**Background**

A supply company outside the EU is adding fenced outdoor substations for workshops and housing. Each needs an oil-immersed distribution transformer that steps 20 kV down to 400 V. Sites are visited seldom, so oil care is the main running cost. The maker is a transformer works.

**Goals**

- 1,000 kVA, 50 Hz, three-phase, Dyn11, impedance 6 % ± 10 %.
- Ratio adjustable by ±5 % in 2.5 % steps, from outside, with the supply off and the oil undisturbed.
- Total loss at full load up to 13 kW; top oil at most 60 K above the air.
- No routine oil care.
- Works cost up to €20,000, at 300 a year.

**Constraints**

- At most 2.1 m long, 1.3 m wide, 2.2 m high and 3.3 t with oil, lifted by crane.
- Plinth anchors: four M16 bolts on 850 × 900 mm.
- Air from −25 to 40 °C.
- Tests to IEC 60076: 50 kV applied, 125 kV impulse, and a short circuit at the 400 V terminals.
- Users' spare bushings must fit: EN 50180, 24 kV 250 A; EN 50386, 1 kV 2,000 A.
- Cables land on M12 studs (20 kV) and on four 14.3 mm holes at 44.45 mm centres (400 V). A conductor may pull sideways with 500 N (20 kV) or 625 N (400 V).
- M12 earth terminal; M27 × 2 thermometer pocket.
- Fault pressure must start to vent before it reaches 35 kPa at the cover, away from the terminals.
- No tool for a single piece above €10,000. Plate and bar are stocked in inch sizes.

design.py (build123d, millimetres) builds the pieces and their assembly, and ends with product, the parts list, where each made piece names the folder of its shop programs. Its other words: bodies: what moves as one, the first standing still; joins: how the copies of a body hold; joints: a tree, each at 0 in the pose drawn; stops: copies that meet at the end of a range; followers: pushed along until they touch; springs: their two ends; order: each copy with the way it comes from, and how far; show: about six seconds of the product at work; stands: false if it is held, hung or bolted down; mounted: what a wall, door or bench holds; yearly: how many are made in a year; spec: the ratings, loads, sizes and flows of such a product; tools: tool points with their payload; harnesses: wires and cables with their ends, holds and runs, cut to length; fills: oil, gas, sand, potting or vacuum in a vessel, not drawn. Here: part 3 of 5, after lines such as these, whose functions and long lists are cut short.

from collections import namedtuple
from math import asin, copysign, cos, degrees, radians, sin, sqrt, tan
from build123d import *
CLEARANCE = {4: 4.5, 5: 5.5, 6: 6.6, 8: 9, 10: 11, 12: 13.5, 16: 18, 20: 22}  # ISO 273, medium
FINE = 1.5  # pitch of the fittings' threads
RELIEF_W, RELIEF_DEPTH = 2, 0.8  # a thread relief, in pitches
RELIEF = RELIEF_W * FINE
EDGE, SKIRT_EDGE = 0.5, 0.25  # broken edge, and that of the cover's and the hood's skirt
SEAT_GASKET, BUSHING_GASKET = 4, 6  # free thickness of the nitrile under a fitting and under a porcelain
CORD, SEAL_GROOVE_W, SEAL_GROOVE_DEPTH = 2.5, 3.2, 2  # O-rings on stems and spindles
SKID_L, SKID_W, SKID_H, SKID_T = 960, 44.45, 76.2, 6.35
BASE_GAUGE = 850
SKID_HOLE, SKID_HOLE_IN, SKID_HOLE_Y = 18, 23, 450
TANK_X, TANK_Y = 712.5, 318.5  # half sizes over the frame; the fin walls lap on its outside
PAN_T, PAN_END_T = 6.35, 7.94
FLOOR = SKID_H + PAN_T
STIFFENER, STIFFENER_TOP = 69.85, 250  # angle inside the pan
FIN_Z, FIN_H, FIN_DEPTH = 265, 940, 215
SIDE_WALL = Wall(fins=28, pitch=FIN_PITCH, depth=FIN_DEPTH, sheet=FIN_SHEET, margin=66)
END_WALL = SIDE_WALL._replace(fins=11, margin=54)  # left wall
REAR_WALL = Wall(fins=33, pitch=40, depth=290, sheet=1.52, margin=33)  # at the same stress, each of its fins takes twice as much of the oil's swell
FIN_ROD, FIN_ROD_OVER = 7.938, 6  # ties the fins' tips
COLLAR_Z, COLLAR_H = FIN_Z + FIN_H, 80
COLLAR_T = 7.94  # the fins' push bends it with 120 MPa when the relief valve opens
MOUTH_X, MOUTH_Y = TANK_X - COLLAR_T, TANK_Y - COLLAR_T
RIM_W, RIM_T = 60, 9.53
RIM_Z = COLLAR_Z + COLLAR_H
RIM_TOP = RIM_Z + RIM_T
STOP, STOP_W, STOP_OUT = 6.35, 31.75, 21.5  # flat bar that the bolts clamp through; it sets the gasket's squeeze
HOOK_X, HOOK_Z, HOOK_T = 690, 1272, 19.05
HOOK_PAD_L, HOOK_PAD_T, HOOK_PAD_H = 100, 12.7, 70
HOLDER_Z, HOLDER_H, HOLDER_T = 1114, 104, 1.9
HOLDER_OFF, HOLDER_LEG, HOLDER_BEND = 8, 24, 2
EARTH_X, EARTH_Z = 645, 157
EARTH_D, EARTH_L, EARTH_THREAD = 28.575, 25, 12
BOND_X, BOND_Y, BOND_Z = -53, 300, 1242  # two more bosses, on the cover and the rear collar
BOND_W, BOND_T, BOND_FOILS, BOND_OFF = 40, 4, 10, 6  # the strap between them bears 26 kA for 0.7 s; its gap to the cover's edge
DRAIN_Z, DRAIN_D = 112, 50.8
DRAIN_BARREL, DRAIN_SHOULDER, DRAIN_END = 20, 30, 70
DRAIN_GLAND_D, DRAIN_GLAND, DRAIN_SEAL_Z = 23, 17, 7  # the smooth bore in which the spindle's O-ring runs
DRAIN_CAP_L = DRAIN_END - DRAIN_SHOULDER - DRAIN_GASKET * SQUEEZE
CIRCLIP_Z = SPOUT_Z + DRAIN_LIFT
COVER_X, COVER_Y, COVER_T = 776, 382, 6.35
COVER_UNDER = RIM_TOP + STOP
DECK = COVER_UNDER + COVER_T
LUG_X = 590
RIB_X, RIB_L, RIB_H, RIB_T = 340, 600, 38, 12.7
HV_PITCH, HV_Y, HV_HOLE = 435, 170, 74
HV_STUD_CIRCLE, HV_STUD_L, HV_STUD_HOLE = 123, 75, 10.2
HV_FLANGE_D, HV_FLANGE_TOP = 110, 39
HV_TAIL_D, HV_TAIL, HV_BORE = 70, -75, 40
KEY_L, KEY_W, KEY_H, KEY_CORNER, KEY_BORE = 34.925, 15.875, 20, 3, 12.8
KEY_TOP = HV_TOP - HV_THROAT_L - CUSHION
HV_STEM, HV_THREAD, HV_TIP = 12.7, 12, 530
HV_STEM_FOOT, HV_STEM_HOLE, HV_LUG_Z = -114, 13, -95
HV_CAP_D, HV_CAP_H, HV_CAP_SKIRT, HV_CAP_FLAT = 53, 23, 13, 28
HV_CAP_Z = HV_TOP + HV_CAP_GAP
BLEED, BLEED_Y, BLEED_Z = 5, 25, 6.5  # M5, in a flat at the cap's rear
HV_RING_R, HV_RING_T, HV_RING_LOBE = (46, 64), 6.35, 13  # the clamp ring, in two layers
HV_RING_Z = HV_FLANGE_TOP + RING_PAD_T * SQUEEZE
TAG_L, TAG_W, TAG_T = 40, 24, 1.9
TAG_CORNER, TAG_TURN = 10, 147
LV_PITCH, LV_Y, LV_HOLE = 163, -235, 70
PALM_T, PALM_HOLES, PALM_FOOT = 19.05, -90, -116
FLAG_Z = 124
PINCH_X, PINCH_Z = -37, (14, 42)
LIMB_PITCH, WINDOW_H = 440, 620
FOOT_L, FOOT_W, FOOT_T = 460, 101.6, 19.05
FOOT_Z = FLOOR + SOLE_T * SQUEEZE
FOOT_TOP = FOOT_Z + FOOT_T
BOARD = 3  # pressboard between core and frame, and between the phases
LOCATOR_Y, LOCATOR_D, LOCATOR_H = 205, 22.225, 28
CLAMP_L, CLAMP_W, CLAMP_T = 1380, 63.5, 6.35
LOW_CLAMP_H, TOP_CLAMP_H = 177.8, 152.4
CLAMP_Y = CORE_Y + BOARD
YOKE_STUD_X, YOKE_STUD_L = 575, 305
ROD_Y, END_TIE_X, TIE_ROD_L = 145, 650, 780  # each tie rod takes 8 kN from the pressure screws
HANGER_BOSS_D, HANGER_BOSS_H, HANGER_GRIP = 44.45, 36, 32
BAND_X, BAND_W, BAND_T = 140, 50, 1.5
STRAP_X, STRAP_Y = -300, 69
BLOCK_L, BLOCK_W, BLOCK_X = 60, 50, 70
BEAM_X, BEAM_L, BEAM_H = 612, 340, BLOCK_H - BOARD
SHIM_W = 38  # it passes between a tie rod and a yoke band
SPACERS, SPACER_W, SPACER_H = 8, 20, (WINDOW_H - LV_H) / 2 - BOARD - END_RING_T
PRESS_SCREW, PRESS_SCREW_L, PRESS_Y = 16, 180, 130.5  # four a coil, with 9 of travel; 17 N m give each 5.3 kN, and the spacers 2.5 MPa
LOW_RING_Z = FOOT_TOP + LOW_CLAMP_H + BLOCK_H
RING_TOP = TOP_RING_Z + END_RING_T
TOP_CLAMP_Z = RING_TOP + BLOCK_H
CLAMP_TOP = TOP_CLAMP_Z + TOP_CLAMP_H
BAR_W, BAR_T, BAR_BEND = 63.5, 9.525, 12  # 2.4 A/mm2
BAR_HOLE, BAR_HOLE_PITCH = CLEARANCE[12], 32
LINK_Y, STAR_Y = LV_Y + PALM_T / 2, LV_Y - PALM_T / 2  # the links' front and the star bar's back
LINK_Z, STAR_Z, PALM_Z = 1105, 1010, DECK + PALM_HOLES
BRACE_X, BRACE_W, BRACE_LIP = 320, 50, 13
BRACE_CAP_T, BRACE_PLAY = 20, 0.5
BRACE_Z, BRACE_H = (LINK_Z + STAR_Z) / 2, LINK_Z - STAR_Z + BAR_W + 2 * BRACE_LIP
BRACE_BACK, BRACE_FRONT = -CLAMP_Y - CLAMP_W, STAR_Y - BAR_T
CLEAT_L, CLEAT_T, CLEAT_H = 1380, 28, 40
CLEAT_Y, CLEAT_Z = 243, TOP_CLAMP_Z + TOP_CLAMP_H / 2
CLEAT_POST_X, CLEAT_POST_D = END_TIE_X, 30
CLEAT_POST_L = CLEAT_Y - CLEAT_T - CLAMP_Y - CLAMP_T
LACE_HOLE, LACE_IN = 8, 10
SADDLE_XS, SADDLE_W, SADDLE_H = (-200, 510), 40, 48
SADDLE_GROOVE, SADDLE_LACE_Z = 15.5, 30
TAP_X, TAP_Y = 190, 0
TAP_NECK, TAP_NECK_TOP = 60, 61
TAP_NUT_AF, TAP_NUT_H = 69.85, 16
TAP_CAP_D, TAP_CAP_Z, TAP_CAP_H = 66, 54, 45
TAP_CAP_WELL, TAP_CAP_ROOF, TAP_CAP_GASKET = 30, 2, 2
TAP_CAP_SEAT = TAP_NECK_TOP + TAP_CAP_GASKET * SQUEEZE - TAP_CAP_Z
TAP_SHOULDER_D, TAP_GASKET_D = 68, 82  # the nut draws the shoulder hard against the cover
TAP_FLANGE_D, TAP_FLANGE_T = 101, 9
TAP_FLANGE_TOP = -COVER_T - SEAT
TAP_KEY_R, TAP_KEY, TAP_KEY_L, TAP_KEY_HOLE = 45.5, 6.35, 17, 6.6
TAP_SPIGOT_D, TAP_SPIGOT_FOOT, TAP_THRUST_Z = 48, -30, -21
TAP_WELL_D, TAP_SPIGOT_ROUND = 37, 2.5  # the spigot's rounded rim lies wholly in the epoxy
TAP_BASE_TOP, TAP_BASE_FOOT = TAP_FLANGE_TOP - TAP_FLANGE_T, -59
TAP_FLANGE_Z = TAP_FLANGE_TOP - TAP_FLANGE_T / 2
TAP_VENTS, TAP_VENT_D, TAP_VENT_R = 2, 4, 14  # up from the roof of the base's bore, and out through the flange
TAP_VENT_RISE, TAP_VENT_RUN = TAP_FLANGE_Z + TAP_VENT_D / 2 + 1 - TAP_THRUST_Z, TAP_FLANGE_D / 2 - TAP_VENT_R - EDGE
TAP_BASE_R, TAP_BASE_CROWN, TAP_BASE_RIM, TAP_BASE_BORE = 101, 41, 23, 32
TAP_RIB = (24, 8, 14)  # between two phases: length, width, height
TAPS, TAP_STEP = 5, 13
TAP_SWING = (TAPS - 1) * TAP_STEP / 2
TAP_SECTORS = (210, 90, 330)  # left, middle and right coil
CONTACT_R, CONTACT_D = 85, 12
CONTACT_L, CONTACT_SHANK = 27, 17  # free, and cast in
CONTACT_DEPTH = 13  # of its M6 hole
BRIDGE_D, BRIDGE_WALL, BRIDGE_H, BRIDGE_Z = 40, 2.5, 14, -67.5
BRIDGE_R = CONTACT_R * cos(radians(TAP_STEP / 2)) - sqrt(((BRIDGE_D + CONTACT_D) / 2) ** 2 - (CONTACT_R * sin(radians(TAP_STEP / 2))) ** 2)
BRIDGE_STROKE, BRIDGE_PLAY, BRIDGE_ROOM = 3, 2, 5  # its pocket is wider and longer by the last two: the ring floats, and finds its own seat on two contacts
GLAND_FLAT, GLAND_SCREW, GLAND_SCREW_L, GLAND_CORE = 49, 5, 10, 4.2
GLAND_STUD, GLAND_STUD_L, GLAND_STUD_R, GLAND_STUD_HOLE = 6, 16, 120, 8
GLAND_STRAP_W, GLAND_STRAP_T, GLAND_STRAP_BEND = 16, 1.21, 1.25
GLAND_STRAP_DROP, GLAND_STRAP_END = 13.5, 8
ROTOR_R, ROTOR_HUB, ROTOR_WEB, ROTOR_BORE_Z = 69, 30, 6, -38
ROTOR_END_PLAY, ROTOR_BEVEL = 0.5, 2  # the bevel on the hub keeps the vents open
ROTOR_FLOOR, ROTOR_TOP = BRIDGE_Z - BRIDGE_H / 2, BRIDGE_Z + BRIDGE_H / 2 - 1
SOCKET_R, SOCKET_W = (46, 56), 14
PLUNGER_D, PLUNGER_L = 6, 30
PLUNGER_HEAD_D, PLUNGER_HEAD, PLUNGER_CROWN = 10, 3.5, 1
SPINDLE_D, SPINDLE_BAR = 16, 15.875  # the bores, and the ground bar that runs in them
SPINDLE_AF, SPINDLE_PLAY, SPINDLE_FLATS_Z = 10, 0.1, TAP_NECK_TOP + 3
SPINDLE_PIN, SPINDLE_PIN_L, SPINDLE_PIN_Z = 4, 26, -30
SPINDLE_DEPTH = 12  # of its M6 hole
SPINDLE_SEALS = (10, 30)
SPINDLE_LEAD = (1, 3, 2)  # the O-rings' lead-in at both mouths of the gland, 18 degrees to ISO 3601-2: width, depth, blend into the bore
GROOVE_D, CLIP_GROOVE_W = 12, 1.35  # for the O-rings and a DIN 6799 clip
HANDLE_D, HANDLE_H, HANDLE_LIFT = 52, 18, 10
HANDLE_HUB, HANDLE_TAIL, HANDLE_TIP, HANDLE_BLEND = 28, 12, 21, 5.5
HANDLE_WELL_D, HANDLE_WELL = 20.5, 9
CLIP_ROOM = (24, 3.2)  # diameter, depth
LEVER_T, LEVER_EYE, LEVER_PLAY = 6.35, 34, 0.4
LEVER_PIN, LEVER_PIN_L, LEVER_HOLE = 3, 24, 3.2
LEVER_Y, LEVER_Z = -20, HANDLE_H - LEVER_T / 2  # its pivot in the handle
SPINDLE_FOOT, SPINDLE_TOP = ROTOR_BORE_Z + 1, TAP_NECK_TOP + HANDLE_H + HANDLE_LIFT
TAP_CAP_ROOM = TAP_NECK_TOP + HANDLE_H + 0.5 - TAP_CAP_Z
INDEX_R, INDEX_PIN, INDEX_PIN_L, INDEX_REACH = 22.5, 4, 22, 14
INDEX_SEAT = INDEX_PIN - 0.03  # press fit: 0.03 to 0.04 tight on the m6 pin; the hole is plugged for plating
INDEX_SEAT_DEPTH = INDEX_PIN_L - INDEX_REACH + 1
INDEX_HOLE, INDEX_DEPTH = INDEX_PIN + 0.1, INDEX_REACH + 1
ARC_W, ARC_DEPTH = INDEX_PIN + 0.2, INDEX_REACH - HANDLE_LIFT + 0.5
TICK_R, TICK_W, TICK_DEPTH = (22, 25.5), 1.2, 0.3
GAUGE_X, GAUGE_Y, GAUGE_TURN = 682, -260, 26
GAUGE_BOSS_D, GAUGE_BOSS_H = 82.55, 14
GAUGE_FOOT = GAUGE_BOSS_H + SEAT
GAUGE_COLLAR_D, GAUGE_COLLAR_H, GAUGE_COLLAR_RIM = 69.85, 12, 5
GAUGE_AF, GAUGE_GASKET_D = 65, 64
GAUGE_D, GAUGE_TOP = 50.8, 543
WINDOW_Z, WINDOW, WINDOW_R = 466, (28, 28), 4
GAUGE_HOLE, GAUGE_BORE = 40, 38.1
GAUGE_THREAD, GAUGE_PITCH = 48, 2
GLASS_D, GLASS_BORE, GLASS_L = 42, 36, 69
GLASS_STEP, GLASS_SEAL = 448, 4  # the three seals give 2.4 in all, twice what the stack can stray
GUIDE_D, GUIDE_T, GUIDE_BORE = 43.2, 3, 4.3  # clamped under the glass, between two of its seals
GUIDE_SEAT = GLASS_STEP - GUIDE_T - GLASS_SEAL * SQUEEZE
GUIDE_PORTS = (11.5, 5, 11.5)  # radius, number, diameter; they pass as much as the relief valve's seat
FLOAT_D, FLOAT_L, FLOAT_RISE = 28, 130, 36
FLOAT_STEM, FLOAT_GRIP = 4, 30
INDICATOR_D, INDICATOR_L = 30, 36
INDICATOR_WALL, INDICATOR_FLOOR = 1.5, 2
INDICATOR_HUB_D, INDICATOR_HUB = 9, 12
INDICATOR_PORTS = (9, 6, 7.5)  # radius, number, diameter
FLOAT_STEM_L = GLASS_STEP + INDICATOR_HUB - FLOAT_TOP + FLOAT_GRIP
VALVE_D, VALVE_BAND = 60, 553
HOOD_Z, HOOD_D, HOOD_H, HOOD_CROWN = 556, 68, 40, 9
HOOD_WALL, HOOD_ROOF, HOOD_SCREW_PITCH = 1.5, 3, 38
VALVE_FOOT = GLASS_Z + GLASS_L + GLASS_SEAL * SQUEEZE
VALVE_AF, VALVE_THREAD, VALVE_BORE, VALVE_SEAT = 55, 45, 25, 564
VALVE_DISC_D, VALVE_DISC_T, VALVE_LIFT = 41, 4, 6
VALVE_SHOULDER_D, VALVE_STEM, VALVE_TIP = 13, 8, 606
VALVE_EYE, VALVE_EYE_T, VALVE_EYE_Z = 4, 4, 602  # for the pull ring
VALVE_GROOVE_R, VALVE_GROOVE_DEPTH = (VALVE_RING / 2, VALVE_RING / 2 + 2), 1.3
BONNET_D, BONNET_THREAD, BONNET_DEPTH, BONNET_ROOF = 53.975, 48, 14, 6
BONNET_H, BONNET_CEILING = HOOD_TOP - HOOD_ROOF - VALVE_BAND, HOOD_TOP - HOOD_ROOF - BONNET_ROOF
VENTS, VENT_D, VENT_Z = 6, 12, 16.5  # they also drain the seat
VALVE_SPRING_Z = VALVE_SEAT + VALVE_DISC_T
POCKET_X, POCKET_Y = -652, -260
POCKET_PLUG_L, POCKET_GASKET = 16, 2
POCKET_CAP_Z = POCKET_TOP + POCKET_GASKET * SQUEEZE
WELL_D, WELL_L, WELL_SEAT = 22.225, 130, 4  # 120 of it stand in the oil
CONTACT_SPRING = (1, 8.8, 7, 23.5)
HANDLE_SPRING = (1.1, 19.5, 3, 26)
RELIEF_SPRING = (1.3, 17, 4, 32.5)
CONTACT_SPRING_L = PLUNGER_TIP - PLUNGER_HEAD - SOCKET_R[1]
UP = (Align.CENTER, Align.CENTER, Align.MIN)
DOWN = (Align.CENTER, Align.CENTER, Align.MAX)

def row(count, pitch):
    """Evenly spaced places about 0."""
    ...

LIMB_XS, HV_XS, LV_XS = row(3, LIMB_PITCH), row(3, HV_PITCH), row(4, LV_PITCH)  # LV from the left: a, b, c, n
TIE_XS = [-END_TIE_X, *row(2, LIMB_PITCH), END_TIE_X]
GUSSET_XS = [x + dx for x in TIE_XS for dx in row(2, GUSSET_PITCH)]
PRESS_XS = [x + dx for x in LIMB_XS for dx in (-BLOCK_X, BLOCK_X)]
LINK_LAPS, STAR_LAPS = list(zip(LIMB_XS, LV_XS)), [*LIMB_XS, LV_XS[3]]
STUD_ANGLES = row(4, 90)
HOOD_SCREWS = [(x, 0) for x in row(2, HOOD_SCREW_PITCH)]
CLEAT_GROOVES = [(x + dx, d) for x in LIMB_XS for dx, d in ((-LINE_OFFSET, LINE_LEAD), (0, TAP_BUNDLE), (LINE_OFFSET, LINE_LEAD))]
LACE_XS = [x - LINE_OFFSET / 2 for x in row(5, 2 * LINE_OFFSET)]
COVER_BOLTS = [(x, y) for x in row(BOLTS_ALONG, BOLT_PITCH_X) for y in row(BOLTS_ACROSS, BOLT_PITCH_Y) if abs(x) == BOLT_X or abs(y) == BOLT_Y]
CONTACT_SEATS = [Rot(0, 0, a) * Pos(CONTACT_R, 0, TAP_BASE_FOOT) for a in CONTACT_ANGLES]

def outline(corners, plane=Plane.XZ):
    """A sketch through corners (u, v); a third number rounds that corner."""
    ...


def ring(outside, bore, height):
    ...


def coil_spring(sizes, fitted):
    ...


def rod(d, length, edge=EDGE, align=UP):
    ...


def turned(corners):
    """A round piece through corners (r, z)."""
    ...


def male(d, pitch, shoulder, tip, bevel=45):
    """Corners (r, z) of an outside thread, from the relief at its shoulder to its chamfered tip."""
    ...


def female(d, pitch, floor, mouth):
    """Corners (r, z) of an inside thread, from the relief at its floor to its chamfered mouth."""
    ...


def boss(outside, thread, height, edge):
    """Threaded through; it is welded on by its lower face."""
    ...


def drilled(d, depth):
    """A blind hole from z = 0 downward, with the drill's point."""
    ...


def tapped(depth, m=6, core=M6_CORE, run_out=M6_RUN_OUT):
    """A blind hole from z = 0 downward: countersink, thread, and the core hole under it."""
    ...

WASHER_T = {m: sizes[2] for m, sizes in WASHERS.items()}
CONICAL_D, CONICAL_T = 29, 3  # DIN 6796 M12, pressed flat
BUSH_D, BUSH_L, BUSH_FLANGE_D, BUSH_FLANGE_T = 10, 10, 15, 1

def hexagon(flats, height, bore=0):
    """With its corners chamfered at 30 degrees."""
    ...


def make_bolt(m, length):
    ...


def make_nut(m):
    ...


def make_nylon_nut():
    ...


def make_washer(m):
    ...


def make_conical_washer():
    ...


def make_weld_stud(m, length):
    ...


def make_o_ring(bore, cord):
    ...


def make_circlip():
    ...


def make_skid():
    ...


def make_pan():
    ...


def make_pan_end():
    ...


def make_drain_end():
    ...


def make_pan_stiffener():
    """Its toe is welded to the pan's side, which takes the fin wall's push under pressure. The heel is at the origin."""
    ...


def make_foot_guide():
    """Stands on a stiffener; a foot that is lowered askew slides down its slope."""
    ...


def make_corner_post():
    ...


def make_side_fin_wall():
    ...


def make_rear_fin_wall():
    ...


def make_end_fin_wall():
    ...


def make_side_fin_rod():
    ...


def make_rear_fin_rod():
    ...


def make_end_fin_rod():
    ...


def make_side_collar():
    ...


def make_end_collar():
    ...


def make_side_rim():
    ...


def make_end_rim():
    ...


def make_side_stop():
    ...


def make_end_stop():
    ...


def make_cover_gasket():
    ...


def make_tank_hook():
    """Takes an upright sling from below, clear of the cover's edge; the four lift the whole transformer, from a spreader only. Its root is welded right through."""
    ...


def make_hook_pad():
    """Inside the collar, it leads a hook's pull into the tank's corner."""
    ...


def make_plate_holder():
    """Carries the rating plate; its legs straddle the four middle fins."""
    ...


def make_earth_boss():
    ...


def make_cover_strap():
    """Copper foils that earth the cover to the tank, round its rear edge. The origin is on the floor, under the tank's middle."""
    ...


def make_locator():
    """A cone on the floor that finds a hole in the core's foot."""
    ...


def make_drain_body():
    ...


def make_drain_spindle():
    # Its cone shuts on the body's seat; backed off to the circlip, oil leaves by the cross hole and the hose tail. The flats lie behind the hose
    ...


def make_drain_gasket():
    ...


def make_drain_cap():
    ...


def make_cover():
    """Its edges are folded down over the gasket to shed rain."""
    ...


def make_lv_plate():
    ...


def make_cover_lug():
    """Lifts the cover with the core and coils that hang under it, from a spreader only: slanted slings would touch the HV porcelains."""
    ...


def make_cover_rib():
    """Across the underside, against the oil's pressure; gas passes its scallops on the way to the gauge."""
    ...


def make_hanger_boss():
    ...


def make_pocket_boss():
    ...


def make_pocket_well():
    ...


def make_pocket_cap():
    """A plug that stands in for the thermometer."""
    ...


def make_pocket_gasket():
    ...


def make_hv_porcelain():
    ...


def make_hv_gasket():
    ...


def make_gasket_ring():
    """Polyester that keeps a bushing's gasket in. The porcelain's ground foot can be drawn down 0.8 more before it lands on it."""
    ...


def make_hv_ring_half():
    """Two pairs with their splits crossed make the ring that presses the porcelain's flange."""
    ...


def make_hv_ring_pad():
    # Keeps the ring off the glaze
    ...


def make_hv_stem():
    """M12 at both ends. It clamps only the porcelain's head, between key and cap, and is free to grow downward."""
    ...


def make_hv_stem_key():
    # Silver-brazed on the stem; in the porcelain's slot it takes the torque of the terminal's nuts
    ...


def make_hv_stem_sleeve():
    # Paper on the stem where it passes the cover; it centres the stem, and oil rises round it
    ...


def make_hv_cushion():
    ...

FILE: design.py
def make_bar_cleat_cap():
    """It bears on the two bars alone."""
    with BuildPart() as part:
        with BuildSketch(Plane.XZ.offset(-BRACE_FRONT)):
            Rectangle(BRACE_W, BRACE_H)
            Circle(BAR_HOLE / 2, mode=Mode.SUBTRACT)
        extrude(amount=BRACE_CAP_T)
        with Locations((0, BRACE_FRONT, LINK_Z - BRACE_Z)):
            Box(BRACE_W, LINK_Y - BRACE_FRONT, BAR_W - BRACE_PLAY, align=(Align.CENTER, Align.MIN, Align.CENTER))
    return part.part


def make_lead_cleat():
    """Two of these, face to face, grip the HV leads."""
    with BuildPart() as part:
        with BuildSketch():
            Rectangle(CLEAT_L, CLEAT_T, align=(Align.CENTER, Align.MIN))
            for x, d in CLEAT_GROOVES:
                with Locations((x, 0)):
                    Circle(d / 2, mode=Mode.SUBTRACT)
            with Locations(*[(x, CLEAT_T - LACE_IN) for x in LACE_XS]):
                Circle(LACE_HOLE / 2, mode=Mode.SUBTRACT)  # the delta's long lead is tied through these
        extrude(amount=CLEAT_H / 2, both=True)
        with GridLocations(2 * CLEAT_POST_X, 0, 2, 1):
            Cylinder(CLEARANCE[10] / 2, 2 * CLEAT_T, rotation=(90, 0, 0), mode=Mode.SUBTRACT)
    return part.part


def make_lead_saddle():
    """Holds a bundle of tap leads clear of the top yoke; they are laid in from above and tied."""
    with BuildPart() as part:
        Box(SADDLE_W, SADDLE_W, SADDLE_H, align=UP)
        with Locations((0, 0, SADDLE_H)):
            Cylinder(SADDLE_GROOVE / 2, SADDLE_W, rotation=(90, 0, 0), mode=Mode.SUBTRACT)
        with Locations((0, 0, SADDLE_LACE_Z)):
            Cylinder(LACE_HOLE / 2, SADDLE_W, rotation=(0, 90, 0), mode=Mode.SUBTRACT)
    return part.part


def make_cleat_post():
    return ring(CLEAT_POST_D, CLEARANCE[10], CLEAT_POST_L)


# ======== Tap changer; the origin of the gland, base, rotor and spindle is on their axis at the cover's top face
def index_arc():
    with BuildSketch(Plane.XY.offset(TAP_NECK_TOP - ARC_DEPTH)) as sketch:
        with BuildLine(mode=Mode.PRIVATE):
            arc = CenterArc((0, 0), INDEX_R, -90 - TAP_SWING, 2 * TAP_SWING)
        SlotArc(arc, ARC_W)
    return sketch.sketch


def make_tap_gland():
    """Passes the cover. The handle's pin drops into one of five holes; lifted, it still runs in the arc, whose ends are the stops."""
    bore, neck, shoulder, flange, spigot, well = (d / 2 for d in (SPINDLE_D, TAP_NECK, TAP_SHOULDER_D, TAP_FLANGE_D, TAP_SPIGOT_D, TAP_WELL_D))
    lead, (flare, depth, blend) = RELIEF_DEPTH * FINE, SPINDLE_LEAD
    with BuildPart() as part:
        revolve(outline([(bore + flare, TAP_THRUST_Z), (well, TAP_THRUST_Z), (well, TAP_SPIGOT_FOOT, TAP_SPIGOT_ROUND), (spigot, TAP_SPIGOT_FOOT, TAP_SPIGOT_ROUND),
                         (spigot, TAP_BASE_TOP), (flange, TAP_BASE_TOP, 1.5), (flange, TAP_FLANGE_TOP - EDGE), (flange - EDGE, TAP_FLANGE_TOP),
                         (shoulder, TAP_FLANGE_TOP), (shoulder, -COVER_T), (neck, -COVER_T), (neck, TAP_NECK_TOP - lead), (neck - lead, TAP_NECK_TOP),
                         (bore + flare, TAP_NECK_TOP), (bore, TAP_NECK_TOP - depth, blend), (bore, TAP_THRUST_Z + depth, blend)]), Axis.Z)
        extrude(index_arc(), amount=ARC_DEPTH, mode=Mode.SUBTRACT)
        with Locations((0, 0, TAP_NECK_TOP)), PolarLocations(INDEX_R, TAPS, -90 - TAP_SWING, TAPS * TAP_STEP):
            add(drilled(INDEX_HOLE, INDEX_DEPTH), mode=Mode.SUBTRACT)
        with BuildSketch(Plane.XY.offset(TAP_NECK_TOP)), PolarLocations(sum(TICK_R) / 2, TAPS, 90 - TAP_SWING, TAPS * TAP_STEP):
            SlotCenterToCenter(TICK_R[1] - TICK_R[0], TICK_W)  # the handle points at the tap in use
        extrude(amount=-TICK_DEPTH, mode=Mode.SUBTRACT)
        with Locations((0, TAP_KEY_R, TAP_FLANGE_TOP)):
            Hole(TAP_KEY_HOLE / 2)
        with Locations((0, 0, TAP_THRUST_Z)), PolarLocations(TAP_VENT_R, TAP_VENTS):
            add(drilled(TAP_VENT_D, TAP_VENT_RISE), rotation=(180, 0, 0), mode=Mode.SUBTRACT)
        with Locations((0, 0, TAP_FLANGE_Z)), PolarLocations(flange, TAP_VENTS):
            add(drilled(TAP_VENT_D, TAP_VENT_RUN), rotation=(0, 90, 0), mode=Mode.SUBTRACT)
        split(bisect_by=Plane.ZX.offset(-GLAND_FLAT))
        with Locations((0, -GLAND_FLAT, TAP_FLANGE_Z)):
            add(tapped(GLAND_SCREW_L, GLAND_SCREW, GLAND_CORE), rotation=(90, 0, 0), mode=Mode.SUBTRACT)
    return part.part


def make_gland_strap():
    """Earths the gland, and through it the nut, handle and spindle."""
    t, near, far, top = GLAND_STRAP_T, -GLAND_FLAT, -GLAND_STUD_R - GLAND_STRAP_END, -COVER_T
    with BuildPart() as part:
        extrude(outline([(near, top - GLAND_STRAP_DROP), (near, top, GLAND_STRAP_BEND + t), (far, top), (far, top - t), (near - t, top - t, GLAND_STRAP_BEND),
                         (near - t, top - GLAND_STRAP_DROP)], Plane.YZ), amount=GLAND_STRAP_W / 2, both=True)
        with Locations((0, -GLAND_STUD_R, top)):
            Hole(GLAND_STUD_HOLE / 2)
        with Locations(Pos(0, near, TAP_FLANGE_Z) * Rot(-90, 0, 0)):
            Hole(CLEARANCE[GLAND_SCREW] / 2)
    return part.part


def make_tap_key_pin():
    """Welded into the cover, it stands in the gland's flange and keeps the switch from turning."""
    return rod(TAP_KEY, TAP_KEY_L, 0, DOWN)


def make_tap_gasket():
    return ring(TAP_GASKET_D, TAP_SHOULDER_D + 1, SEAT_GASKET)


def make_tap_nut():
    return hexagon(TAP_NUT_AF, TAP_NUT_H, TAP_NECK)


def make_tap_base():
    """An insulating cone, cast onto the gland's knurled spigot and round the eighteen fixed contacts."""
    top, foot, bore, spigot, well, (length, width, height) = TAP_BASE_TOP, TAP_BASE_FOOT, TAP_BASE_BORE / 2, TAP_SPIGOT_D / 2, TAP_WELL_D / 2, TAP_RIB
    with BuildPart() as part:
        revolve(outline([(spigot, top), (spigot, TAP_SPIGOT_FOOT, TAP_SPIGOT_ROUND), (well, TAP_SPIGOT_FOOT, TAP_SPIGOT_ROUND), (well, TAP_THRUST_Z),
                         (bore, TAP_THRUST_Z), (bore + 1, foot, 3), (TAP_BASE_R, foot, 2), (TAP_BASE_R - 1, foot + TAP_BASE_RIM, 4), (TAP_BASE_CROWN, top)]), Axis.Z)
        with BuildSketch(Plane.XY.offset(foot)), PolarLocations(CONTACT_R, len(TAP_SECTORS), TAP_SECTORS[1] + 180):
            SlotOverall(length, width)
        extrude(amount=-height, taper=3)
        with Locations(*CONTACT_SEATS):
            add(make_fixed_contact(), mode=Mode.SUBTRACT)
    return part.part


def make_fixed_contact():
    """Its diamond-knurled shank is cast in; the tap lead is screwed to its foot."""
    r = CONTACT_D / 2
    with BuildPart() as part:
        revolve(outline([(0, -CONTACT_L), (r - EDGE, -CONTACT_L), (r, EDGE - CONTACT_L), (r, CONTACT_SHANK, 3), (0, CONTACT_SHANK)]), Axis.Z)
        with Locations(Pos(0, 0, -CONTACT_L) * Rot(180, 0, 0)):
            add(tapped(CONTACT_DEPTH), mode=Mode.SUBTRACT)
    return part.part


def rotor_pocket():
    """One ring's pocket along x, round the socket of its plunger."""
    with BuildSketch() as sketch:
        with Locations((ROTOR_R, 0)):
            SlotCenterToCenter(2 * (ROTOR_R - BRIDGE_R + BRIDGE_ROOM), BRIDGE_D + BRIDGE_PLAY)
        with Locations((sum(SOCKET_R) / 2, 0)):
            RectangleRounded(SOCKET_R[1] - SOCKET_R[0], SOCKET_W, 2, mode=Mode.SUBTRACT)
    return sketch.sketch


def make_tap_rotor():
    """Three open pockets guide the bridging rings; a socket in each carries the sprung plunger."""
    foot, hub, bore, top = ROTOR_FLOOR - ROTOR_WEB, ROTOR_HUB / 2, SPINDLE_D / 2, TAP_THRUST_Z - ROTOR_END_PLAY
    with BuildPart() as part:
        revolve(outline([(0, foot), (ROTOR_R - 1, foot), (ROTOR_R, foot + 1), (ROTOR_R, ROTOR_TOP), (hub, ROTOR_TOP, 5), (hub, top - ROTOR_BEVEL),
                         (hub - ROTOR_BEVEL, top), (bore + EDGE, top), (bore, top - EDGE), (bore, ROTOR_BORE_Z), (0, ROTOR_BORE_Z)]), Axis.Z)
        with BuildSketch(Plane.XY.offset(ROTOR_FLOOR)), PolarLocations(0, len(TAP_SECTORS), TAP_SECTORS[1]):
            add(rotor_pocket())
        extrude(amount=BRIDGE_H, mode=Mode.SUBTRACT)
        with Locations((0, 0, BRIDGE_Z)), PolarLocations(sum(SOCKET_R) / 2, len(TAP_SECTORS), TAP_SECTORS[1]):
            Cylinder(PLUNGER_D / 2, SOCKET_R[1] - SOCKET_R[0], rotation=(0, 90, 0), mode=Mode.SUBTRACT)
        with Locations((0, 0, SPINDLE_PIN_Z)):
            Cylinder(SPINDLE_PIN / 2, 2 * ROTOR_HUB, rotation=(0, 90, 0), mode=Mode.SUBTRACT)
    return part.part


def make_bridge_ring():
    r, bore = BRIDGE_D / 2, BRIDGE_D / 2 - BRIDGE_WALL
    return turned([(bore, 0), (r - EDGE, 0), (r, EDGE), (r, BRIDGE_H - EDGE), (r - EDGE, BRIDGE_H), (bore, BRIDGE_H)])


def make_plunger():
    """Its crowned head, at the origin, presses the ring from inside."""
    r, head = PLUNGER_D / 2 - 0.05, PLUNGER_HEAD_D / 2
    with BuildPart() as part:
        with BuildSketch(Plane.XZ):
            with BuildLine():
                Polyline((0, 0), (0, -PLUNGER_L), (r - EDGE, -PLUNGER_L), (r, EDGE - PLUNGER_L), (r, -PLUNGER_HEAD), (head, -PLUNGER_HEAD), (head, -PLUNGER_CROWN))
                TangentArc((0, 0), (head, -PLUNGER_CROWN), tangent=(1, 0))
            make_face()
        revolve(axis=Axis.Z)
    return part.part


def make_contact_spring():
    return coil_spring(CONTACT_SPRING, CONTACT_SPRING_L)  # 16 N: 9 N on each contact; leaving a tap takes 1.5 N m in oil and 3.5 dry, 25 to 55 N on the lever

def make_tap_spindle():
    with BuildPart() as part:
        with Locations((0, 0, SPINDLE_FOOT)):
            add(rod(SPINDLE_BAR, SPINDLE_TOP - SPINDLE_FOOT))
        with Locations(*[(0, 0, z - SEAL_GROOVE_W / 2) for z in SPINDLE_SEALS]):
            add(ring(SPINDLE_D, GROOVE_D, SEAL_GROOVE_W), mode=Mode.SUBTRACT)
        with Locations((0, 0, TAP_NECK_TOP)):
            add(ring(SPINDLE_D, GROOVE_D, CLIP_GROOVE_W), mode=Mode.SUBTRACT)
        with Locations((0, 0, SPINDLE_TOP)):
            with GridLocations(SPINDLE_AF - SPINDLE_PLAY + SPINDLE_D, 0, 2, 1):
                Box(SPINDLE_D, SPINDLE_D, SPINDLE_TOP - SPINDLE_FLATS_Z, align=DOWN, mode=Mode.SUBTRACT)
            add(tapped(SPINDLE_DEPTH), mode=Mode.SUBTRACT)
        with Locations((0, 0, SPINDLE_PIN_Z)):
            Cylinder(SPINDLE_PIN / 2, 2 * SPINDLE_D, rotation=(0, 90, 0), mode=Mode.SUBTRACT)
    return part.part


def make_tap_handle():
    """Slides on the spindle's flats. Its low nose points at the tap; its tail carries the index pin and the lever."""
    hub, tail = HANDLE_HUB / 2, HANDLE_TAIL / 2
    flank = hub ** 2 / HANDLE_TIP
    with BuildPart() as part:
        with BuildSketch() as sketch:
            Circle(hub)
            add(outline([(tail, 0), (-tail, 0), (-tail, -HANDLE_D / 2, 3), (tail, -HANDLE_D / 2, 3)], Plane.XY))
            fillet(sketch.vertices().filter_by_position(Axis.Y, -hub, -tail), HANDLE_BLEND)
            add(outline([*[(x, flank) for x in row(2, 2 * sqrt(hub ** 2 - flank ** 2))], (0, HANDLE_TIP, 1)], Plane.XY))
            Rectangle(SPINDLE_AF, SPINDLE_D, mode=Mode.SUBTRACT)
        extrude(amount=HANDLE_H)
        with BuildSketch(Plane.XY.offset(HANDLE_H)):
            Rectangle(HANDLE_D, HANDLE_D, align=(Align.CENTER, Align.MIN))
            Circle(hub, mode=Mode.SUBTRACT)
        extrude(amount=-LEVER_T, mode=Mode.SUBTRACT)  # the folded lever lies on the nose
        with Locations((0, 0, HANDLE_H)):
            Hole(HANDLE_WELL_D / 2, HANDLE_WELL)  # seat of the spring
        Cylinder(CLIP_ROOM[0] / 2, CLIP_ROOM[1], align=UP, mode=Mode.SUBTRACT)
        with Locations(Pos(0, -INDEX_R, 0) * Rot(180, 0, 0)):
            add(drilled(INDEX_SEAT, INDEX_SEAT_DEPTH), mode=Mode.SUBTRACT)
        with Locations((0, LEVER_Y, LEVER_Z)):
            Cylinder(LEVER_PIN / 2, HANDLE_HUB, rotation=(0, 90, 0), mode=Mode.SUBTRACT)
    return part.part


def make_tap_lever():
    """A finger ring that lies round the handle under the cap. Upright it lifts the handle; folded out it turns it, 66 from the axis."""
    with BuildPart() as part:
        with BuildSketch():
            Circle(HANDLE_D / 2)
            split(bisect_by=Plane.ZX.offset(LEVER_Y + LEVER_T / 2))
            with Locations((0, LEVER_Y)):
                Rectangle(LEVER_PIN_L, LEVER_T)
            Circle(LEVER_EYE / 2, mode=Mode.SUBTRACT)
            Rectangle(HANDLE_TAIL + LEVER_PLAY, HANDLE_D, align=(Align.CENTER, Align.MAX), mode=Mode.SUBTRACT)
        extrude(amount=LEVER_T / 2, both=True)
        with Locations((0, LEVER_Y, 0)):
            Cylinder(LEVER_HOLE / 2, LEVER_PIN_L, rotation=(0, 90, 0), mode=Mode.SUBTRACT)
    return part.part


def make_handle_spring():
    return coil_spring(HANDLE_SPRING, HANDLE_WELL + HANDLE_LIFT)  # 5 N, and 12 N lifted


def make_tap_cap_gasket():
    return ring(TAP_NECK, HANDLE_D + 1, TAP_CAP_GASKET)


def make_tap_cap():
    """Between two taps the handle stands 9.5 high, and holds the cap 2 short of its thread."""
    r, well, roof, seat = TAP_CAP_D / 2, TAP_CAP_WELL / 2, TAP_CAP_H - TAP_CAP_ROOF, TAP_CAP_SEAT
    room, handle = HANDLE_D / 2 + 0.5, TAP_CAP_ROOM
    return turned([(r - EDGE, 0), (r, EDGE), (r, TAP_CAP_H, 4), (0, TAP_CAP_H), (0, roof), (well, roof), (well, handle), (room, handle), (room, seat), *female(TAP_NECK, FINE, seat, 0)])


# ======== Oil gauge and relief valve
def make_gauge_boss():
    return boss(GAUGE_BOSS_D, GAUGE_THREAD, GAUGE_BOSS_H, 3)


def make_gauge_tube():
    r, bore, room = GAUGE_D / 2, GAUGE_BORE / 2, (VALVE_THREAD - FINE) / 2
    with BuildPart() as part:
        revolve(outline([(r, GAUGE_TOP - EDGE), (r, GAUGE_FOOT), *male(GAUGE_THREAD, GAUGE_PITCH, GAUGE_FOOT, 1), (bore, 1), (bore, GUIDE_SEAT),
                         (room, GUIDE_SEAT), (room, VALVE_FOOT), *female(VALVE_THREAD, FINE, VALVE_FOOT, GAUGE_TOP),
                         (r - EDGE, GAUGE_TOP)]), Axis.Z)
        for plane in (Plane.XZ, Plane.YZ):
            with BuildSketch(plane), Locations((0, WINDOW_Z)):
                RectangleRounded(*WINDOW, WINDOW_R)
            extrude(amount=GAUGE_D, both=True, mode=Mode.SUBTRACT)
        chamfer(part.faces().sort_by(SortBy.AREA)[-1].edges().filter_by_position(Axis.Z, GUIDE_SEAT, VALVE_FOOT), EDGE)
    return part.part


def make_gauge_collar():
    bore, r = GAUGE_D / 2 + 0.1, GAUGE_COLLAR_D / 2
    with BuildPart() as part:
        revolve(outline([(bore, 0), (r, 0), (r, GAUGE_COLLAR_RIM), (bore + 2, GAUGE_COLLAR_H), (bore, GAUGE_COLLAR_H)]), Axis.Z)
        Box(GAUGE_COLLAR_D + 2, GAUGE_AF, GAUGE_COLLAR_H, align=UP, mode=Mode.INTERSECT)
    return part.part


def make_gauge_gasket():
    return ring(GAUGE_GASKET_D, GAUGE_THREAD, SEAT_GASKET)


def make_sight_glass():
    return ring(GLASS_D, GLASS_BORE, GLASS_L)


def make_glass_seal():
    return ring(GLASS_D + 1, GLASS_BORE, GLASS_SEAL)  # squeezed, its bore closes to 34, and to 32.5 at the most


def make_float_guide():
    circle, count, port = GUIDE_PORTS
    with BuildPart() as part:
        add(rod(GUIDE_D, GUIDE_T))
        with Locations((0, 0, GUIDE_T)):
            Hole(GUIDE_BORE / 2)
            with PolarLocations(circle, count):
                Hole(port / 2)
    return part.part


def make_float():
    with BuildPart() as part:
        Cylinder(FLOAT_D / 2, FLOAT_L, align=DOWN)
        fillet(part.edges().filter_by(GeomType.CIRCLE), 12)
        Hole(FLOAT_STEM / 2 + 0.05, FLOAT_GRIP)
    return part.part


def make_float_stem():
    return rod(FLOAT_STEM, FLOAT_STEM_L, 0)


def make_indicator():
    """A red drum in the window; rising oil lifts it out of sight."""
    r, bore, hub, floor, (circle, count, port) = INDICATOR_D / 2, FLOAT_STEM / 2 + 0.05, INDICATOR_HUB_D / 2, INDICATOR_FLOOR, INDICATOR_PORTS
    with BuildPart() as part:
        revolve(outline([(bore, 0), (r, 0), (r, INDICATOR_L), (r - INDICATOR_WALL, INDICATOR_L), (r - INDICATOR_WALL, floor), (hub, floor),
                         (hub, INDICATOR_HUB), (bore, INDICATOR_HUB)]), Axis.Z)
        with Locations((0, 0, floor)), PolarLocations(circle, count):
            Hole(port / 2)  # way to the relief valve
    return part.part


def make_relief_body():
    """Its nose presses the glass's upper seal; its top face is the valve's seat, and its upper thread takes the filling hose."""
    (inner, outer), bore, r, floor = VALVE_GROOVE_R, VALVE_BORE / 2, VALVE_D / 2, VALVE_SEAT - VALVE_GROOVE_DEPTH
    with BuildPart() as part:
        revolve(outline([(bore, VALVE_FOOT), (VALVE_THREAD / 2 - RELIEF_DEPTH * FINE, VALVE_FOOT), *reversed(male(VALVE_THREAD, FINE, GAUGE_TOP, VALVE_FOOT + RELIEF)),
                         (r, GAUGE_TOP, 2), (r, VALVE_BAND - 2), (r - 2, VALVE_BAND), *male(BONNET_THREAD, FINE, VALVE_BAND, VALVE_SEAT),
                         (outer, VALVE_SEAT), (outer, floor), (inner, floor), (inner, VALVE_SEAT), (bore, VALVE_SEAT)]), Axis.Z)
        with Locations((0, 0, GAUGE_TOP)), GridLocations(0, VALVE_AF + VALVE_D, 1, 2):
            Box(VALVE_D, VALVE_D, VALVE_D, mode=Mode.SUBTRACT)
    return part.part


def make_relief_disc():
    """Its shoulder meets the bonnet at full lift. The ring in its eye vents the tank by hand, and keeps disc and spring in the head when that is off."""
    r, neck, stem = VALVE_DISC_D / 2, VALVE_SHOULDER_D / 2, VALVE_STEM / 2 - 0.1
    shoulder, tip = BONNET_CEILING - VALVE_LIFT - VALVE_SEAT, VALVE_TIP - VALVE_SEAT
    with BuildPart() as part:
        revolve(outline([(0, 0), (r, 0), (r, VALVE_DISC_T), (neck, VALVE_DISC_T), (neck, shoulder), (stem, shoulder), (stem, tip, 1), (0, tip)]), Axis.Z)
        with Locations((0, 0, VALVE_EYE_Z - VALVE_SEAT)):
            Cylinder(VALVE_EYE / 2, VALVE_STEM, rotation=(0, 90, 0), mode=Mode.SUBTRACT)
            with GridLocations(VALVE_EYE_T + VALVE_STEM, 0, 2, 1):
                Box(VALVE_STEM, VALVE_STEM, 2 * (VALVE_TIP - VALVE_EYE_Z), mode=Mode.SUBTRACT)
    return part.part


def make_relief_spring():
    return coil_spring(RELIEF_SPRING, BONNET_CEILING - VALVE_SPRING_Z)  # 22 N: opens at 25 kPa


def make_relief_bonnet():
    # Screwed down to its shoulder, it sets the spring
    r, bore, guide, ceiling = BONNET_D / 2, (BONNET_THREAD - FINE) / 2, BUSH_D / 2, BONNET_H - BONNET_ROOF
    with BuildPart() as part:
        revolve(outline([(r, 0), (r, BONNET_H - 1), (r - 1, BONNET_H), (guide, BONNET_H), (guide, ceiling), (bore, ceiling), (bore, BONNET_DEPTH),
                         *female(BONNET_THREAD, FINE, BONNET_DEPTH, 0)]), Axis.Z)
        with Locations((0, 0, VENT_Z)), PolarLocations(r, VENTS):
            Cylinder(VENT_D / 2, r, rotation=(0, 90, 0), mode=Mode.SUBTRACT)
        with Locations((0, 0, BONNET_H)), Locations(*HOOD_SCREWS):
            Hole(4 / 2, BONNET_ROOF)
    return part.part


def make_relief_hood():
    """Its skirt turns what the valve lets out down along the gauge, away from the terminals."""
    r, guide, ceiling = HOOD_D / 2, BUSH_D / 2 + 0.1, HOOD_H - HOOD_ROOF
    with BuildPart() as part:
        revolve(outline([(r - HOOD_WALL, 0), (r, 0), (r, HOOD_H, HOOD_CROWN), (guide, HOOD_H), (guide, ceiling), (r - HOOD_WALL, ceiling, HOOD_CROWN - HOOD_ROOF)]), Axis.Z)
        chamfer(part.faces().sort_by(Axis.Z)[0].edges(), SKIRT_EDGE)
        with Locations((0, 0, HOOD_H)), Locations(*HOOD_SCREWS):
            Hole(CLEARANCE[4] / 2)
    return part.part


# ======== Places
TO_FRONT, TO_REAR, TO_RIGHT, FLIP, ABOUT = Rot(90, 0, 0), Rot(-90, 0, 0), Rot(0, 90, 0), Rot(180, 0, 0), Rot(0, 0, 180)
SIDES, ENDS = (ABOUT, Rot(0, 0, 0)), (Rot(0, 0, 90), Rot(0, 0, -90))  # turn +y to the front, rear; left, right
CORNERS = [Pos(sx * TANK_X, sy * TANK_Y, FIN_Z) * Rot(0, 0, 90 * k) for k, (sx, sy) in enumerate([(-1, -1), (1, -1), (1, 1), (-1, 1)])]
FIN_ROD_ZS = (FIN_Z + FIN_ROD / 2, FIN_Z + FIN_H - FIN_ROD / 2)
HOOK_PADS = [side * Pos(x, MOUTH_Y - HOOK_PAD_T / 2, RIM_Z - HOOK_PAD_H) for side in SIDES for x in row(2, 2 * MOUTH_X - HOOK_PAD_L)]
COVER_FACES = (Pos(0, 0, DECK), Pos(0, 0, RIM_Z) * FLIP)
HEAD_SEATS, NUT_SEATS = ([Pos(*bolt) * face for bolt in COVER_BOLTS] for face in COVER_FACES)
EARTH = Pos(EARTH_X, -TANK_Y, EARTH_Z) * TO_FRONT
BONDS = [Pos(BOND_X, TANK_Y, BOND_Z) * TO_REAR, Pos(BOND_X, BOND_Y, DECK)]
DRAIN = Pos(TANK_X, 0, DRAIN_Z) * TO_RIGHT
TAP = Pos(TAP_X, TAP_Y, DECK)
GLAND_SEAT, STUD_FOOT = TAP * Pos(0, -GLAND_FLAT - GLAND_STRAP_T, TAP_FLANGE_Z) * TO_FRONT, TAP * Pos(0, -GLAND_STUD_R, -COVER_T) * FLIP
GAUGE = Pos(GAUGE_X, GAUGE_Y, DECK) * Rot(0, 0, GAUGE_TURN)
POCKET = Pos(POCKET_X, POCKET_Y, DECK)
HVS, LVS = [Pos(x, HV_Y, DECK) for x in HV_XS], [Pos(x, LV_Y, DECK) for x in LV_XS]
HV_STUDS = [hv * Rot(0, 0, a) * Pos(HV_STUD_CIRCLE / 2, 0, 0) for hv in HVS for a in STUD_ANGLES]
PINCHES = [lv * Pos(PINCH_X, 0, FLAG_Z + z) for lv in LVS for z in PINCH_Z]
HV_NUT_Z = HV_CAP_Z + HV_CAP_H + HV_THREAD / 2  # over the cap's own thin nut
BLEEDS = [hv * Pos(0, BLEED_Y, HV_CAP_Z + BLEED_Z) * TO_REAR for hv in HVS]
TAGS = [hv * Pos(0, 0, HV_LUG_Z - TAG_T) * Rot(0, 0, TAG_TURN) for hv in HVS]
LIMBS = [Pos(x, 0, 0) for x in LIMB_XS]
SPOKES = [Rot(0, 0, (k + 0.5) * 360 / SPACERS) for k in range(SPACERS)]
BLOCKS = [limb * side * Pos(x, CLAMP_Y + CLAMP_W / 2, 0) for limb in LIMBS for side in SIDES for x in (-BLOCK_X, BLOCK_X)]
FEET = [Pos(x, 0, FOOT_Z) for x in (-LIMB_PITCH, LIMB_PITCH)]
PACKERS = [*[foot * Pos(0, 0, FOOT_T) for foot in FEET],
           *[Pos(x, 0, 0) * end for end in (Pos(0, 0, LOW_RING_Z) * FLIP, Pos(0, 0, RING_TOP)) for x in row(2, LIMB_PITCH)]]
PADS = PACKERS[:4]
SHIMS = [*[Pos(x, 0, z) for z in (LOW_RING_Z - BOARD, RING_TOP) for x in (-BEAM_X, BEAM_X)], *[packer * Pos(x, 0, 0) for packer in PACKERS[len(PADS):] for x in row(2, FOOT_W - SHIM_W)]]
PRESSES = [Pos(x, y, 0) for x in PRESS_XS for y in (-PRESS_Y, PRESS_Y)]
HANGERS = [Pos(x, y, 0) for x in (-LUG_X, LUG_X) for y in (-ROD_Y, ROD_Y)]
HANGER_SEATS = [Pos(0, 0, CLAMP_TOP), Pos(0, 0, CLAMP_TOP - CLAMP_T) * FLIP]
TIES = [Pos(x, y, 0) for x in TIE_XS for y in (-ROD_Y, ROD_Y)]
GUSSETS = [side * Pos(x, CLAMP_Y + CLAMP_T, CLAMP_T) for side in SIDES for x in GUSSET_XS]
TIE_ZS = (FOOT_TOP + LOW_CLAMP_H - CLAMP_T, TOP_CLAMP_Z + CLAMP_T)
TIE_SEATS = [tie * end for end in (Pos(0, 0, TIE_ZS[0]) * FLIP, Pos(0, 0, TIE_ZS[1])) for tie in TIES]
YOKE_STUDS = [Pos(x, 0, z) for z in (FOOT_TOP + LOW_CLAMP_H / 2, TOP_CLAMP_Z + TOP_CLAMP_H / 2) for x in (-YOKE_STUD_X, YOKE_STUD_X)]
YOKE_SEATS = [stud * way * Pos(0, 0, CLAMP_Y + CLAMP_T) for stud in YOKE_STUDS for way in (TO_FRONT, TO_REAR)]
BANDS = [Plane.YZ.offset(x).location for x in (-BAND_X, BAND_X)]
FOOT_SEATS = [foot * Pos(0, y, FOOT_T + CLAMP_T) for foot in FEET for y in (-ROD_Y, ROD_Y)]
STRAP_SEAT = Pos(STRAP_X, -ROD_Y, CLAMP_TOP - CLAMP_T) * FLIP
CLEAT_POSTS = [Pos(x, 0, CLEAT_Z) * TO_REAR for x in (-CLEAT_POST_X, CLEAT_POST_X)]
# Bolted laps of the LV bars: x, front face, z, grip
LAPS = [*[(x, STAR_Y - 2 * BAR_T, STAR_Z, 2 * BAR_T) for x in STAR_LAPS], (LV_XS[3], STAR_Y - 3 * BAR_T, LINK_Z, 2 * BAR_T),
        *[(x, LINK_Y, LINK_Z, 2 * BAR_T) for x in LIMB_XS], *[(x, LINK_Y - BAR_T, LINK_Z, 2 * BAR_T) for x in LV_XS[:3]],
        *[(x, STAR_Y - BAR_T, PALM_Z, PALM_T + BAR_T) for x in LV_XS]]
STAR_BOLTS, PALM_BOLTS = 2 * (len(STAR_LAPS) + 1), 2 * len(LV_XS)
CONNECTORS = [*[Pos(x, LINK_Y, LINK_Z) for x in LV_XS[:3]], Pos(LV_XS[3], STAR_Y - 3 * BAR_T, LINK_Z) * ABOUT]
BRACES = [Pos(x, 0, BRACE_Z) for x in (-BRACE_X, BRACE_X)]
LAP_HEADS = [Pos(x + dx, y, z) * TO_FRONT for x, y, z, grip in LAPS for dx in row(2, BAR_HOLE_PITCH)]
LAP_NUTS = [Pos(x + dx, y + grip, z) * TO_REAR for x, y, z, grip in LAPS for dx in row(2, BAR_HOLE_PITCH)]
CONTACTS = [TAP * seat for seat in CONTACT_SEATS]
RING_DROOP = 11  # the pull ring lies on the hood
PULL = GAUGE * Pos(0, 0, VALVE_EYE_Z)
BRIDGES = [TAP * Rot(0, 0, a) * Pos(0, 0, BRIDGE_Z) for a in TAP_SECTORS]


def at(places, piece, shift=Location()):
    """A copy of the piece at each place."""
    return [place * shift * piece for place in places]


def up(z):
    return Pos(0, 0, z)


if __name__ == "__main__":
    assembly = Compound(children=[
        *at((ABOUT, Location()), make_skid(), Pos(BASE_GAUGE / 2 - SKID_HOLE_IN, 0, 0)),  # Skid
        up(SKID_H) * make_pan(),  # Pan
        Pos(PAN_END_T / 2 - TANK_X, 0, SKID_H) * make_pan_end(),  # Pan end
        Pos(TANK_X - PAN_END_T / 2, 0, SKID_H) * make_drain_end(),  # Drain end
        *at(SIDES, make_pan_stiffener(), Pos(0, TANK_Y - PAN_T - STIFFENER, STIFFENER_TOP) * TO_REAR),  # Pan stiffener
        *at([side * Pos(x, TANK_Y - PAN_T - STIFFENER, STIFFENER_TOP) for side in SIDES for x in (-LIMB_PITCH, LIMB_PITCH)], make_foot_guide()),  # Foot guide
        *at(CORNERS, make_corner_post()),  # Corner post
        *at(SIDES, make_side_collar(), Pos(0, TANK_Y - COLLAR_T / 2, COLLAR_Z)),  # Side collar
        *at(ENDS, make_end_collar(), Pos(0, TANK_X - COLLAR_T / 2, COLLAR_Z)),  # End collar
        *at(SIDES, make_side_rim(), Pos(0, MOUTH_Y + RIM_W / 2, RIM_Z)),  # Side rim
        *at(ENDS, make_end_rim(), Pos(0, MOUTH_X + RIM_W / 2, RIM_Z)),  # End rim
        *at(SIDES, make_side_stop(), Pos(0, MOUTH_Y + STOP_OUT + STOP_W / 2, RIM_TOP)),  # Side stop
        *at(ENDS, make_end_stop(), Pos(0, MOUTH_X + STOP_OUT + STOP_W / 2, RIM_TOP)),  # End stop
        ABOUT * Pos(0, TANK_Y, FIN_Z + FIN_H / 2) * make_side_fin_wall(),  # Side fin wall
        Pos(0, TANK_Y, FIN_Z + FIN_H / 2) * make_rear_fin_wall(),  # Rear fin wall
        *at(ENDS, make_end_fin_wall(), Pos(0, TANK_X, FIN_Z + FIN_H / 2)),  # End fin wall
        *at([ABOUT * up(z) for z in FIN_ROD_ZS], make_side_fin_rod(), Pos(0, TANK_Y + SIDE_WALL.depth + FIN_ROD / 2, 0) * TO_RIGHT),  # Side fin rod
        *at([up(z) for z in FIN_ROD_ZS], make_rear_fin_rod(), Pos(0, TANK_Y + REAR_WALL.depth + FIN_ROD / 2, 0) * TO_RIGHT),  # Rear fin rod
        *at([end * up(z) for end in ENDS for z in FIN_ROD_ZS], make_end_fin_rod(), Pos(0, TANK_X + END_WALL.depth + FIN_ROD / 2, 0) * TO_RIGHT),  # End fin rod
        *at([side * Pos(x, TANK_Y, HOOK_Z) for side in SIDES for x in (-HOOK_X, HOOK_X)], make_tank_hook()),  # Tank hook
        *at(HOOK_PADS, make_hook_pad()),  # Hook pad
        Pos(0, -TANK_Y - FIN_DEPTH - HOLDER_OFF, HOLDER_Z) * make_plate_holder(),  # Plate holder
        *at([foot * Pos(0, y, FLOOR - FOOT_Z) for foot in FEET for y in (-LOCATOR_Y, LOCATOR_Y)], make_locator()),  # Locator
        *at([EARTH, *BONDS], make_earth_boss()),  # Earth boss
        DRAIN * make_drain_body(),  # Drain body
        DRAIN * make_drain_spindle(),  # Drain spindle
        DRAIN * up(DRAIN_SEAL_Z) * make_o_ring(DRAIN_GLAND_D - 2 * SEAL_GROOVE_DEPTH, CORD),  # Drain O-ring
        DRAIN * up(CIRCLIP_Z) * make_circlip(),  # Drain circlip
        DRAIN * up(DRAIN_SHOULDER) * make_drain_gasket(),  # Drain gasket
        DRAIN * up(DRAIN_END - DRAIN_CAP_L) * make_drain_cap(),  # Drain cap

        up(RIM_TOP) * make_cover_gasket(),  # Cover gasket
        up(DECK) * make_cover(),  # Cover
        Pos(0, LV_Y, COVER_UNDER) * make_lv_plate(),  # LV plate
        *at(HANGERS, make_cover_lug(), up(DECK)),  # Cover lug
        *at([Pos(x, 0, COVER_UNDER) for x in (-RIB_X, RIB_X)], make_cover_rib()),  # Cover rib
        *at(HANGERS, make_hanger_boss(), up(COVER_UNDER - HANGER_BOSS_H)),  # Hanger boss
        *at(HEAD_SEATS, make_bolt(12, 55), up(WASHER_T[12])),  # Cover bolt
        *at(HEAD_SEATS + NUT_SEATS, make_washer(12)),  # Cover washer
        *at(NUT_SEATS, make_nut(12), up(WASHER_T[12])),  # Cover nut
        Pos(BOND_X, 0, 0) * make_cover_strap(),  # Cover strap
        *at(BONDS, make_conical_washer(), up(EARTH_L + BOND_T)),  # Bonding washer
        *at(BONDS, make_bolt(12, 20), up(EARTH_L + BOND_T + CONICAL_T)),  # Bonding bolt
        POCKET * make_pocket_boss(),  # Pocket boss
        POCKET * up(WELL_SEAT) * make_pocket_well(),  # Pocket well
        POCKET * up(POCKET_CAP_Z - POCKET_GASKET) * make_pocket_gasket(),  # Pocket gasket
        POCKET * up(POCKET_CAP_Z) * make_pocket_cap(),  # Pocket cap

        *at(HVS, make_hv_gasket()),  # HV gasket
        *at(HVS, make_hv_porcelain()),  # HV porcelain
        *at(HVS + LVS, make_gasket_ring()),  # Gasket ring
        *at(HV_STUDS, make_weld_stud(10, HV_STUD_L), up(-COVER_T)),  # HV stud
        *at([hv * side for side in SIDES for hv in HVS], make_hv_ring_pad(), up(HV_FLANGE_TOP)),  # HV ring pad
        *at([hv * up(HV_RING_Z + k * HV_RING_T) * way for k, pair in enumerate((SIDES, ENDS)) for way in pair for hv in HVS], make_hv_ring_half()),  # HV ring half
        *at(HV_STUDS, make_washer(10), up(HV_RING_Z + 2 * HV_RING_T)),  # HV stud washer
        *at(HV_STUDS, make_nylon_nut(), up(HV_RING_Z + 2 * HV_RING_T + WASHER_T[10])),  # HV stud nut
        *at(HVS, make_hv_stem()),  # HV stem
        *at(HVS, make_hv_stem_key(), up(KEY_TOP - KEY_H)),  # HV stem key
        *at(HVS, make_hv_stem_sleeve(), up(HV_TAIL)),  # HV stem sleeve
        *at(HVS, make_hv_cushion(), up(KEY_TOP)),  # HV cushion
